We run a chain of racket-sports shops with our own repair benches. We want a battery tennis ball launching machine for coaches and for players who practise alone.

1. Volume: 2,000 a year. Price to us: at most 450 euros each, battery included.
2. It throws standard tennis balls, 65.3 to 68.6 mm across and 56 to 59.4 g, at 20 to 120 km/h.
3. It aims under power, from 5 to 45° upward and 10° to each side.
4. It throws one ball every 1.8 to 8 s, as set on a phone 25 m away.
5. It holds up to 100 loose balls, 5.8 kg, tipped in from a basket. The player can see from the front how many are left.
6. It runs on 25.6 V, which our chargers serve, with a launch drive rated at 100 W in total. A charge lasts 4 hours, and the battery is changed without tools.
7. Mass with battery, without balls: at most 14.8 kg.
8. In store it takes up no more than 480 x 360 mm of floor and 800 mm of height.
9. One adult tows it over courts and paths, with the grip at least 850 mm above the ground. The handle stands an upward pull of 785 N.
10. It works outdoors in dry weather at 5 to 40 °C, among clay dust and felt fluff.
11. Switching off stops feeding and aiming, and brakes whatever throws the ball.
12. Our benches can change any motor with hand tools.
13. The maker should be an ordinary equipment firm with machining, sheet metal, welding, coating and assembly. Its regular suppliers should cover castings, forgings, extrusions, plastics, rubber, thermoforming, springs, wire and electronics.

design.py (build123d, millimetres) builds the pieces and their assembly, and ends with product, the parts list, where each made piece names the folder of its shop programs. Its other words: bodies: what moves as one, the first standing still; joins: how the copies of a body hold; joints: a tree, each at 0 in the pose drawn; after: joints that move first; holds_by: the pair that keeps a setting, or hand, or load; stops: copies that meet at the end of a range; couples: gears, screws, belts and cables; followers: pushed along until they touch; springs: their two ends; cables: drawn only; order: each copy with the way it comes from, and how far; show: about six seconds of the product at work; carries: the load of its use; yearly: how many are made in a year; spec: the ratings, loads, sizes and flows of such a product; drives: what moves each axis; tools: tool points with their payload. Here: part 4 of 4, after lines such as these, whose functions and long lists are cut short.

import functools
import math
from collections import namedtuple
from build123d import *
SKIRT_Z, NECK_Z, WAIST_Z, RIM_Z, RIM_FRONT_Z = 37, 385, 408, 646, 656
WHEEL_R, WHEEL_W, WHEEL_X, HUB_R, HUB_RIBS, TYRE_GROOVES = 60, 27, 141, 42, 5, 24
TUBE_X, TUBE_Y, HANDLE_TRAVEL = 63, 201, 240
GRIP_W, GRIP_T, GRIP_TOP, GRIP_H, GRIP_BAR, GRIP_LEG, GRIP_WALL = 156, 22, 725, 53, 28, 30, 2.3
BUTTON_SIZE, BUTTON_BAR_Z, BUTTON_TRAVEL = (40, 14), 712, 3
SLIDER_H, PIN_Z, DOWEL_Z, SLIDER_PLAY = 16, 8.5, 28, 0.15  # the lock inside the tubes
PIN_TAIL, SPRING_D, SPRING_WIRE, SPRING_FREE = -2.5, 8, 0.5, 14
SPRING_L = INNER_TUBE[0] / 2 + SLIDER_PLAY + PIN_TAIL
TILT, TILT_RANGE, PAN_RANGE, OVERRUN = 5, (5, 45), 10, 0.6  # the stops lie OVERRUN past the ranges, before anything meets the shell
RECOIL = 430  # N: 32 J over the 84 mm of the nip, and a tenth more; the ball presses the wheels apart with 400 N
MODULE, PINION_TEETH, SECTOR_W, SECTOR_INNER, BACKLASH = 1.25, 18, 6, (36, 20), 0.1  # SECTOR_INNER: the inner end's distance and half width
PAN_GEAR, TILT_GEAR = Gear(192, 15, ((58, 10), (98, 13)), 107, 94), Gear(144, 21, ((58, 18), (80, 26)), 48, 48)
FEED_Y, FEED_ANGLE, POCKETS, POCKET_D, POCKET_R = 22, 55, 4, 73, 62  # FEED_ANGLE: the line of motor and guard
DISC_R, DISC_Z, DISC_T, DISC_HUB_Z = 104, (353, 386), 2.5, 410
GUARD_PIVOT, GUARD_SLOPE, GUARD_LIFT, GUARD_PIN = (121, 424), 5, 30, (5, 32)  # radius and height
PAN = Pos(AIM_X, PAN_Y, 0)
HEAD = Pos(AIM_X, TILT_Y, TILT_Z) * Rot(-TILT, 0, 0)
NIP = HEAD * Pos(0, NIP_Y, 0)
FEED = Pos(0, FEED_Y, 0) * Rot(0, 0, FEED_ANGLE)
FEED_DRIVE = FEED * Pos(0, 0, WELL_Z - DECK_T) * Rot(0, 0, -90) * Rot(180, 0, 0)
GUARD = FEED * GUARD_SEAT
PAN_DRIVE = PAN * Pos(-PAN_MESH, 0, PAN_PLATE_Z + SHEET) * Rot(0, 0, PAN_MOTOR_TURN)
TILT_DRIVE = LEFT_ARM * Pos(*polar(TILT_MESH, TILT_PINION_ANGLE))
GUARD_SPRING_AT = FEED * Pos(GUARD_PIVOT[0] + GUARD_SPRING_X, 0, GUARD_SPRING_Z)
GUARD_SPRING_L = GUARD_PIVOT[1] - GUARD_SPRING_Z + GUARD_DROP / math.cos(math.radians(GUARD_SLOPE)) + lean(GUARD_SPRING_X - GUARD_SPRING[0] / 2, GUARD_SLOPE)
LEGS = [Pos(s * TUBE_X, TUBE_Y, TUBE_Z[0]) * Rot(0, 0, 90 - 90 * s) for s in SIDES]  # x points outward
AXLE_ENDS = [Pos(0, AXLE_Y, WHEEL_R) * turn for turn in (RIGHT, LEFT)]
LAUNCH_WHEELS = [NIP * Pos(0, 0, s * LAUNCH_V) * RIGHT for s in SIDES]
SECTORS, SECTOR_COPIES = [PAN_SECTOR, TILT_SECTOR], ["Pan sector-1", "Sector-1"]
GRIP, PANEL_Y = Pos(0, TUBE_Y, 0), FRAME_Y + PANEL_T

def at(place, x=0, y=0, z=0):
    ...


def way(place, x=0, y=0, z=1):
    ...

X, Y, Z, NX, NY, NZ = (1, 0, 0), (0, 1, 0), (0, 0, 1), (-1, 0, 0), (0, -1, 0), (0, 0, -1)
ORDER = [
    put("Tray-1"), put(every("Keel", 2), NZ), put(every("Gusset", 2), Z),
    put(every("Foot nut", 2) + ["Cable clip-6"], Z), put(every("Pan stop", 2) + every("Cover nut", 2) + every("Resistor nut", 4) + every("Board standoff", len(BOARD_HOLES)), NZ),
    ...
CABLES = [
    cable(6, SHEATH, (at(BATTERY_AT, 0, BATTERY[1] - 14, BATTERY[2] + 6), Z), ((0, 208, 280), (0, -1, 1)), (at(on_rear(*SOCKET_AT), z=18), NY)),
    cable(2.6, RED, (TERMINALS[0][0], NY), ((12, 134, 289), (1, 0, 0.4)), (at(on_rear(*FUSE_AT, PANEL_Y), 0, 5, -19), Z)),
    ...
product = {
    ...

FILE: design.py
    "joints": [
        {"name": "pan", "type": "hinge", "on": "chassis", "moves": "yoke", "at": at(PAN, z=SKIRT_Z), "axis": Z, "range": [-PAN_RANGE, PAN_RANGE]},
        {"name": "tilt", "type": "hinge", "on": "yoke", "moves": "head", "at": at(HEAD), "axis": NX, "range": [angle - TILT for angle in TILT_RANGE]},
        {"name": "upper wheel", "type": "hinge", "on": "head", "moves": "upper wheel", "at": at(LAUNCH_WHEELS[0]), "axis": NX},
        {"name": "lower wheel", "type": "hinge", "on": "head", "moves": "lower wheel", "at": at(LAUNCH_WHEELS[1]), "axis": X},
        {"name": "feed", "type": "hinge", "on": "chassis", "moves": "feed disc", "at": at(FEED_DRIVE), "axis": Z},
        {"name": "guard", "type": "hinge", "on": "chassis", "moves": "guard", "at": at(GUARD), "axis": way(GUARD, 0, 1, 0), "range": [0, GUARD_LIFT], "holds_by": "load"},
        {"name": "pan pinion", "type": "hinge", "on": "chassis", "moves": "pan pinion", "at": at(PAN_DRIVE), "axis": Z},
        {"name": "tilt pinion", "type": "hinge", "on": "yoke", "moves": "tilt pinion", "at": at(TILT_DRIVE), "axis": NX},
        *[{"name": name, "type": "hinge", "on": "chassis", "moves": name, "at": at(end, z=WHEEL_X), "axis": X} for name, end in zip(("right wheel", "left wheel"), AXLE_ENDS)],
        # The pins lock it at LOCK_HOLES only; between them the hand that presses the button carries it
        {"name": "handle", "type": "slide", "on": "chassis", "moves": "handle", "at": at(LEGS[0]), "axis": Z, "range": [0, HANDLE_TRAVEL], "after": {"button": BUTTON_TRAVEL}, "holds_by": ["Lock pin-1", "Outer tube-1"]},
        {"name": "button", "type": "slide", "on": "handle", "moves": "button", "at": at(GRIP, z=GRIP_TOP), "axis": NZ, "range": [0, BUTTON_TRAVEL]},
        *[{"name": name, "type": "slide", "on": "handle", "moves": name, "at": at(place, z=PIN_Z), "axis": way(place, 1, 0, 0), "range": [-BUTTON_TRAVEL, 0]} for name, place in zip(("right lock", "left lock"), LEGS)],
    ],
    "stops": [{"joint": "handle", "at": 0, "between": ["Slider-1", "Bracket-1"]}, {"joint": "handle", "at": HANDLE_TRAVEL, "between": ["Slider-1", "Bracket-2"]},
              {"joint": "button", "at": 0, "between": ["Button-1", "Grip front-1"]}, {"joint": "button", "at": BUTTON_TRAVEL, "between": ["Button-1", "Inner tube-1"]},
              *[{"joint": "guard", "at": end, "between": ["Guard-1", "Deck-1"]} for end in (0, GUARD_LIFT)]],
    "couples": [{"follows": f"{axis} pinion", "drive": axis, "ratio": -gear.teeth / PINION_TEETH, "between": [f"Pinion-{k}", SECTOR_COPIES[k - 1]]}
                for k, axis, gear in ((1, "pan", PAN_GEAR), (2, "tilt", TILT_GEAR))],
    "followers": [{"joint": name, "between": [f"Lock pin-{k}", f"Push rod-{k}", f"Outer tube-{k}"], "toward": 1} for k, name in ((1, "right lock"), (2, "left lock"))],
    "springs": [*[{"copy": f"Lock spring-{k}", "from": ["handle", at(LEGS[k - 1], PIN_TAIL - SPRING_L, 0, PIN_Z)], "to": [name, at(LEGS[k - 1], PIN_TAIL, 0, PIN_Z)]} for k, name in ((1, "right lock"), (2, "left lock"))],
                {"copy": "Button spring-1", "from": ["handle", at(GRIP, z=BUTTON_BAR_Z - SPRING_L)], "to": ["button", at(GRIP, z=BUTTON_BAR_Z)]},
                {"copy": "Guard spring-1", "from": ["chassis", at(GUARD_SPRING_AT)], "to": ["guard", at(GUARD_SPRING_AT, z=GUARD_SPRING_L)]}],
    "drives": [{"joint": "pan", "by": ["Aim motor-1", "Aim shaft-1"], "rated": 6, "peak": 9, "speed": 30},
               {"joint": "tilt", "by": ["Aim motor-2", "Aim shaft-2"], "rated": 4.5, "peak": 7, "speed": 30},
               {"joint": "upper wheel", "by": ["Launch motor-1", "Launch rotor-1"], "rated": 0.07, "peak": 0.21, "speed": 39000},
               {"joint": "lower wheel", "by": ["Launch motor-2", "Launch rotor-2"], "rated": 0.07, "peak": 0.21, "speed": 39000},
               {"joint": "feed", "by": ["Feed motor-1", "Feed shaft-1"], "rated": 3, "peak": 6, "speed": 50}],
    "tools": [{"on": "Cradle-1", "at": at(NIP), "payload_kg": 0.058}, {"on": "Disc-1", "at": at(FEED, z=DISC_HUB_Z), "payload_kg": 5.8}],
    # 25.6 V, 14.5 A for the 2.5 s of a start: battery, XT60 plug and socket, slow 10 A fuse, 1.5 mm2 cores to the XT30 plug J1 (15 A, 30 A peak).
    #   Launch motors, 2.5 A, held to 6.5 A by comparator U8: relays K1 and K2, choppers Q1 and Q2, brakes Q3 and Q4;
    #   five-core cables to J4 and J5 (10 A) with the Hall signals; their screens bond the head.
    #   The choppers drive one way only: the lower motor's two power cores are crossed in its plug, so that it turns against the upper one.
    #   The controller sums each motor's current squared, and lengthens the pause between fast and slow balls to keep it at 2.5 A rms.
    #   Brake resistors, 5.4 A and 24 W in the hardest drill against 60 W, at J12 and J13 (10 A).
    # 25.6 V, 2 A behind the main switch (J11): the relays' coils and all that follows. Opened, it stops feed and aim, and the relays cut off and brake the wheels.
    #   The resistors' thermal switches and the controller's Q7 lie in series with the coils: each of them opens both relays too.
    #   Feed motor, 0.65 A, pan and tilt motors, 0.49 A, which is their peak torque: bridges U5, U6 and U7 limit it; cables to J2, J6 and J7.
    # 5 V, 1 A from U2: gate driver, comparator, the wheels' Hall sensors, ball sensor (J3), home sensors (J8, J9).
    # 3.3 V, 0.5 A from U3: ESP32 with Bluetooth for app and remote, shunt amplifiers, buzzer, the encoders in the cables to J6 and J7.
    "cables": CABLES,
    "order": ORDER,
    "show": [{"move": {"upper wheel": 900 * shot, "lower wheel": 900 * shot, "feed": 360 / POCKETS * shot, "pan": pan * PAN_RANGE, "tilt": angle - TILT}, "seconds": 1.8}
             for shot, (pan, angle) in enumerate(((-1, TILT_RANGE[0]), (1, TILT_RANGE[0]), (1, TILT_RANGE[1]), (-1, TILT_RANGE[1])), 1)],
    "carries": [{"on": ["Deck-1"], "newtons": 57}, {"on": ["Grip front-1", "Grip rear-1"], "newtons": 785, "way": Z}],
    "spec": {"size": [435, 320, None], "grams": 14800, "volts": 25.6, "watts": 100, "run_hours": 4,
             "loads": [{"on": "Head plate-1", "newtons": RECOIL, "way": way(NIP, 0, 1, 0), "at": at(NIP)}]},  # the recoil of a shot at 120 km/h
}
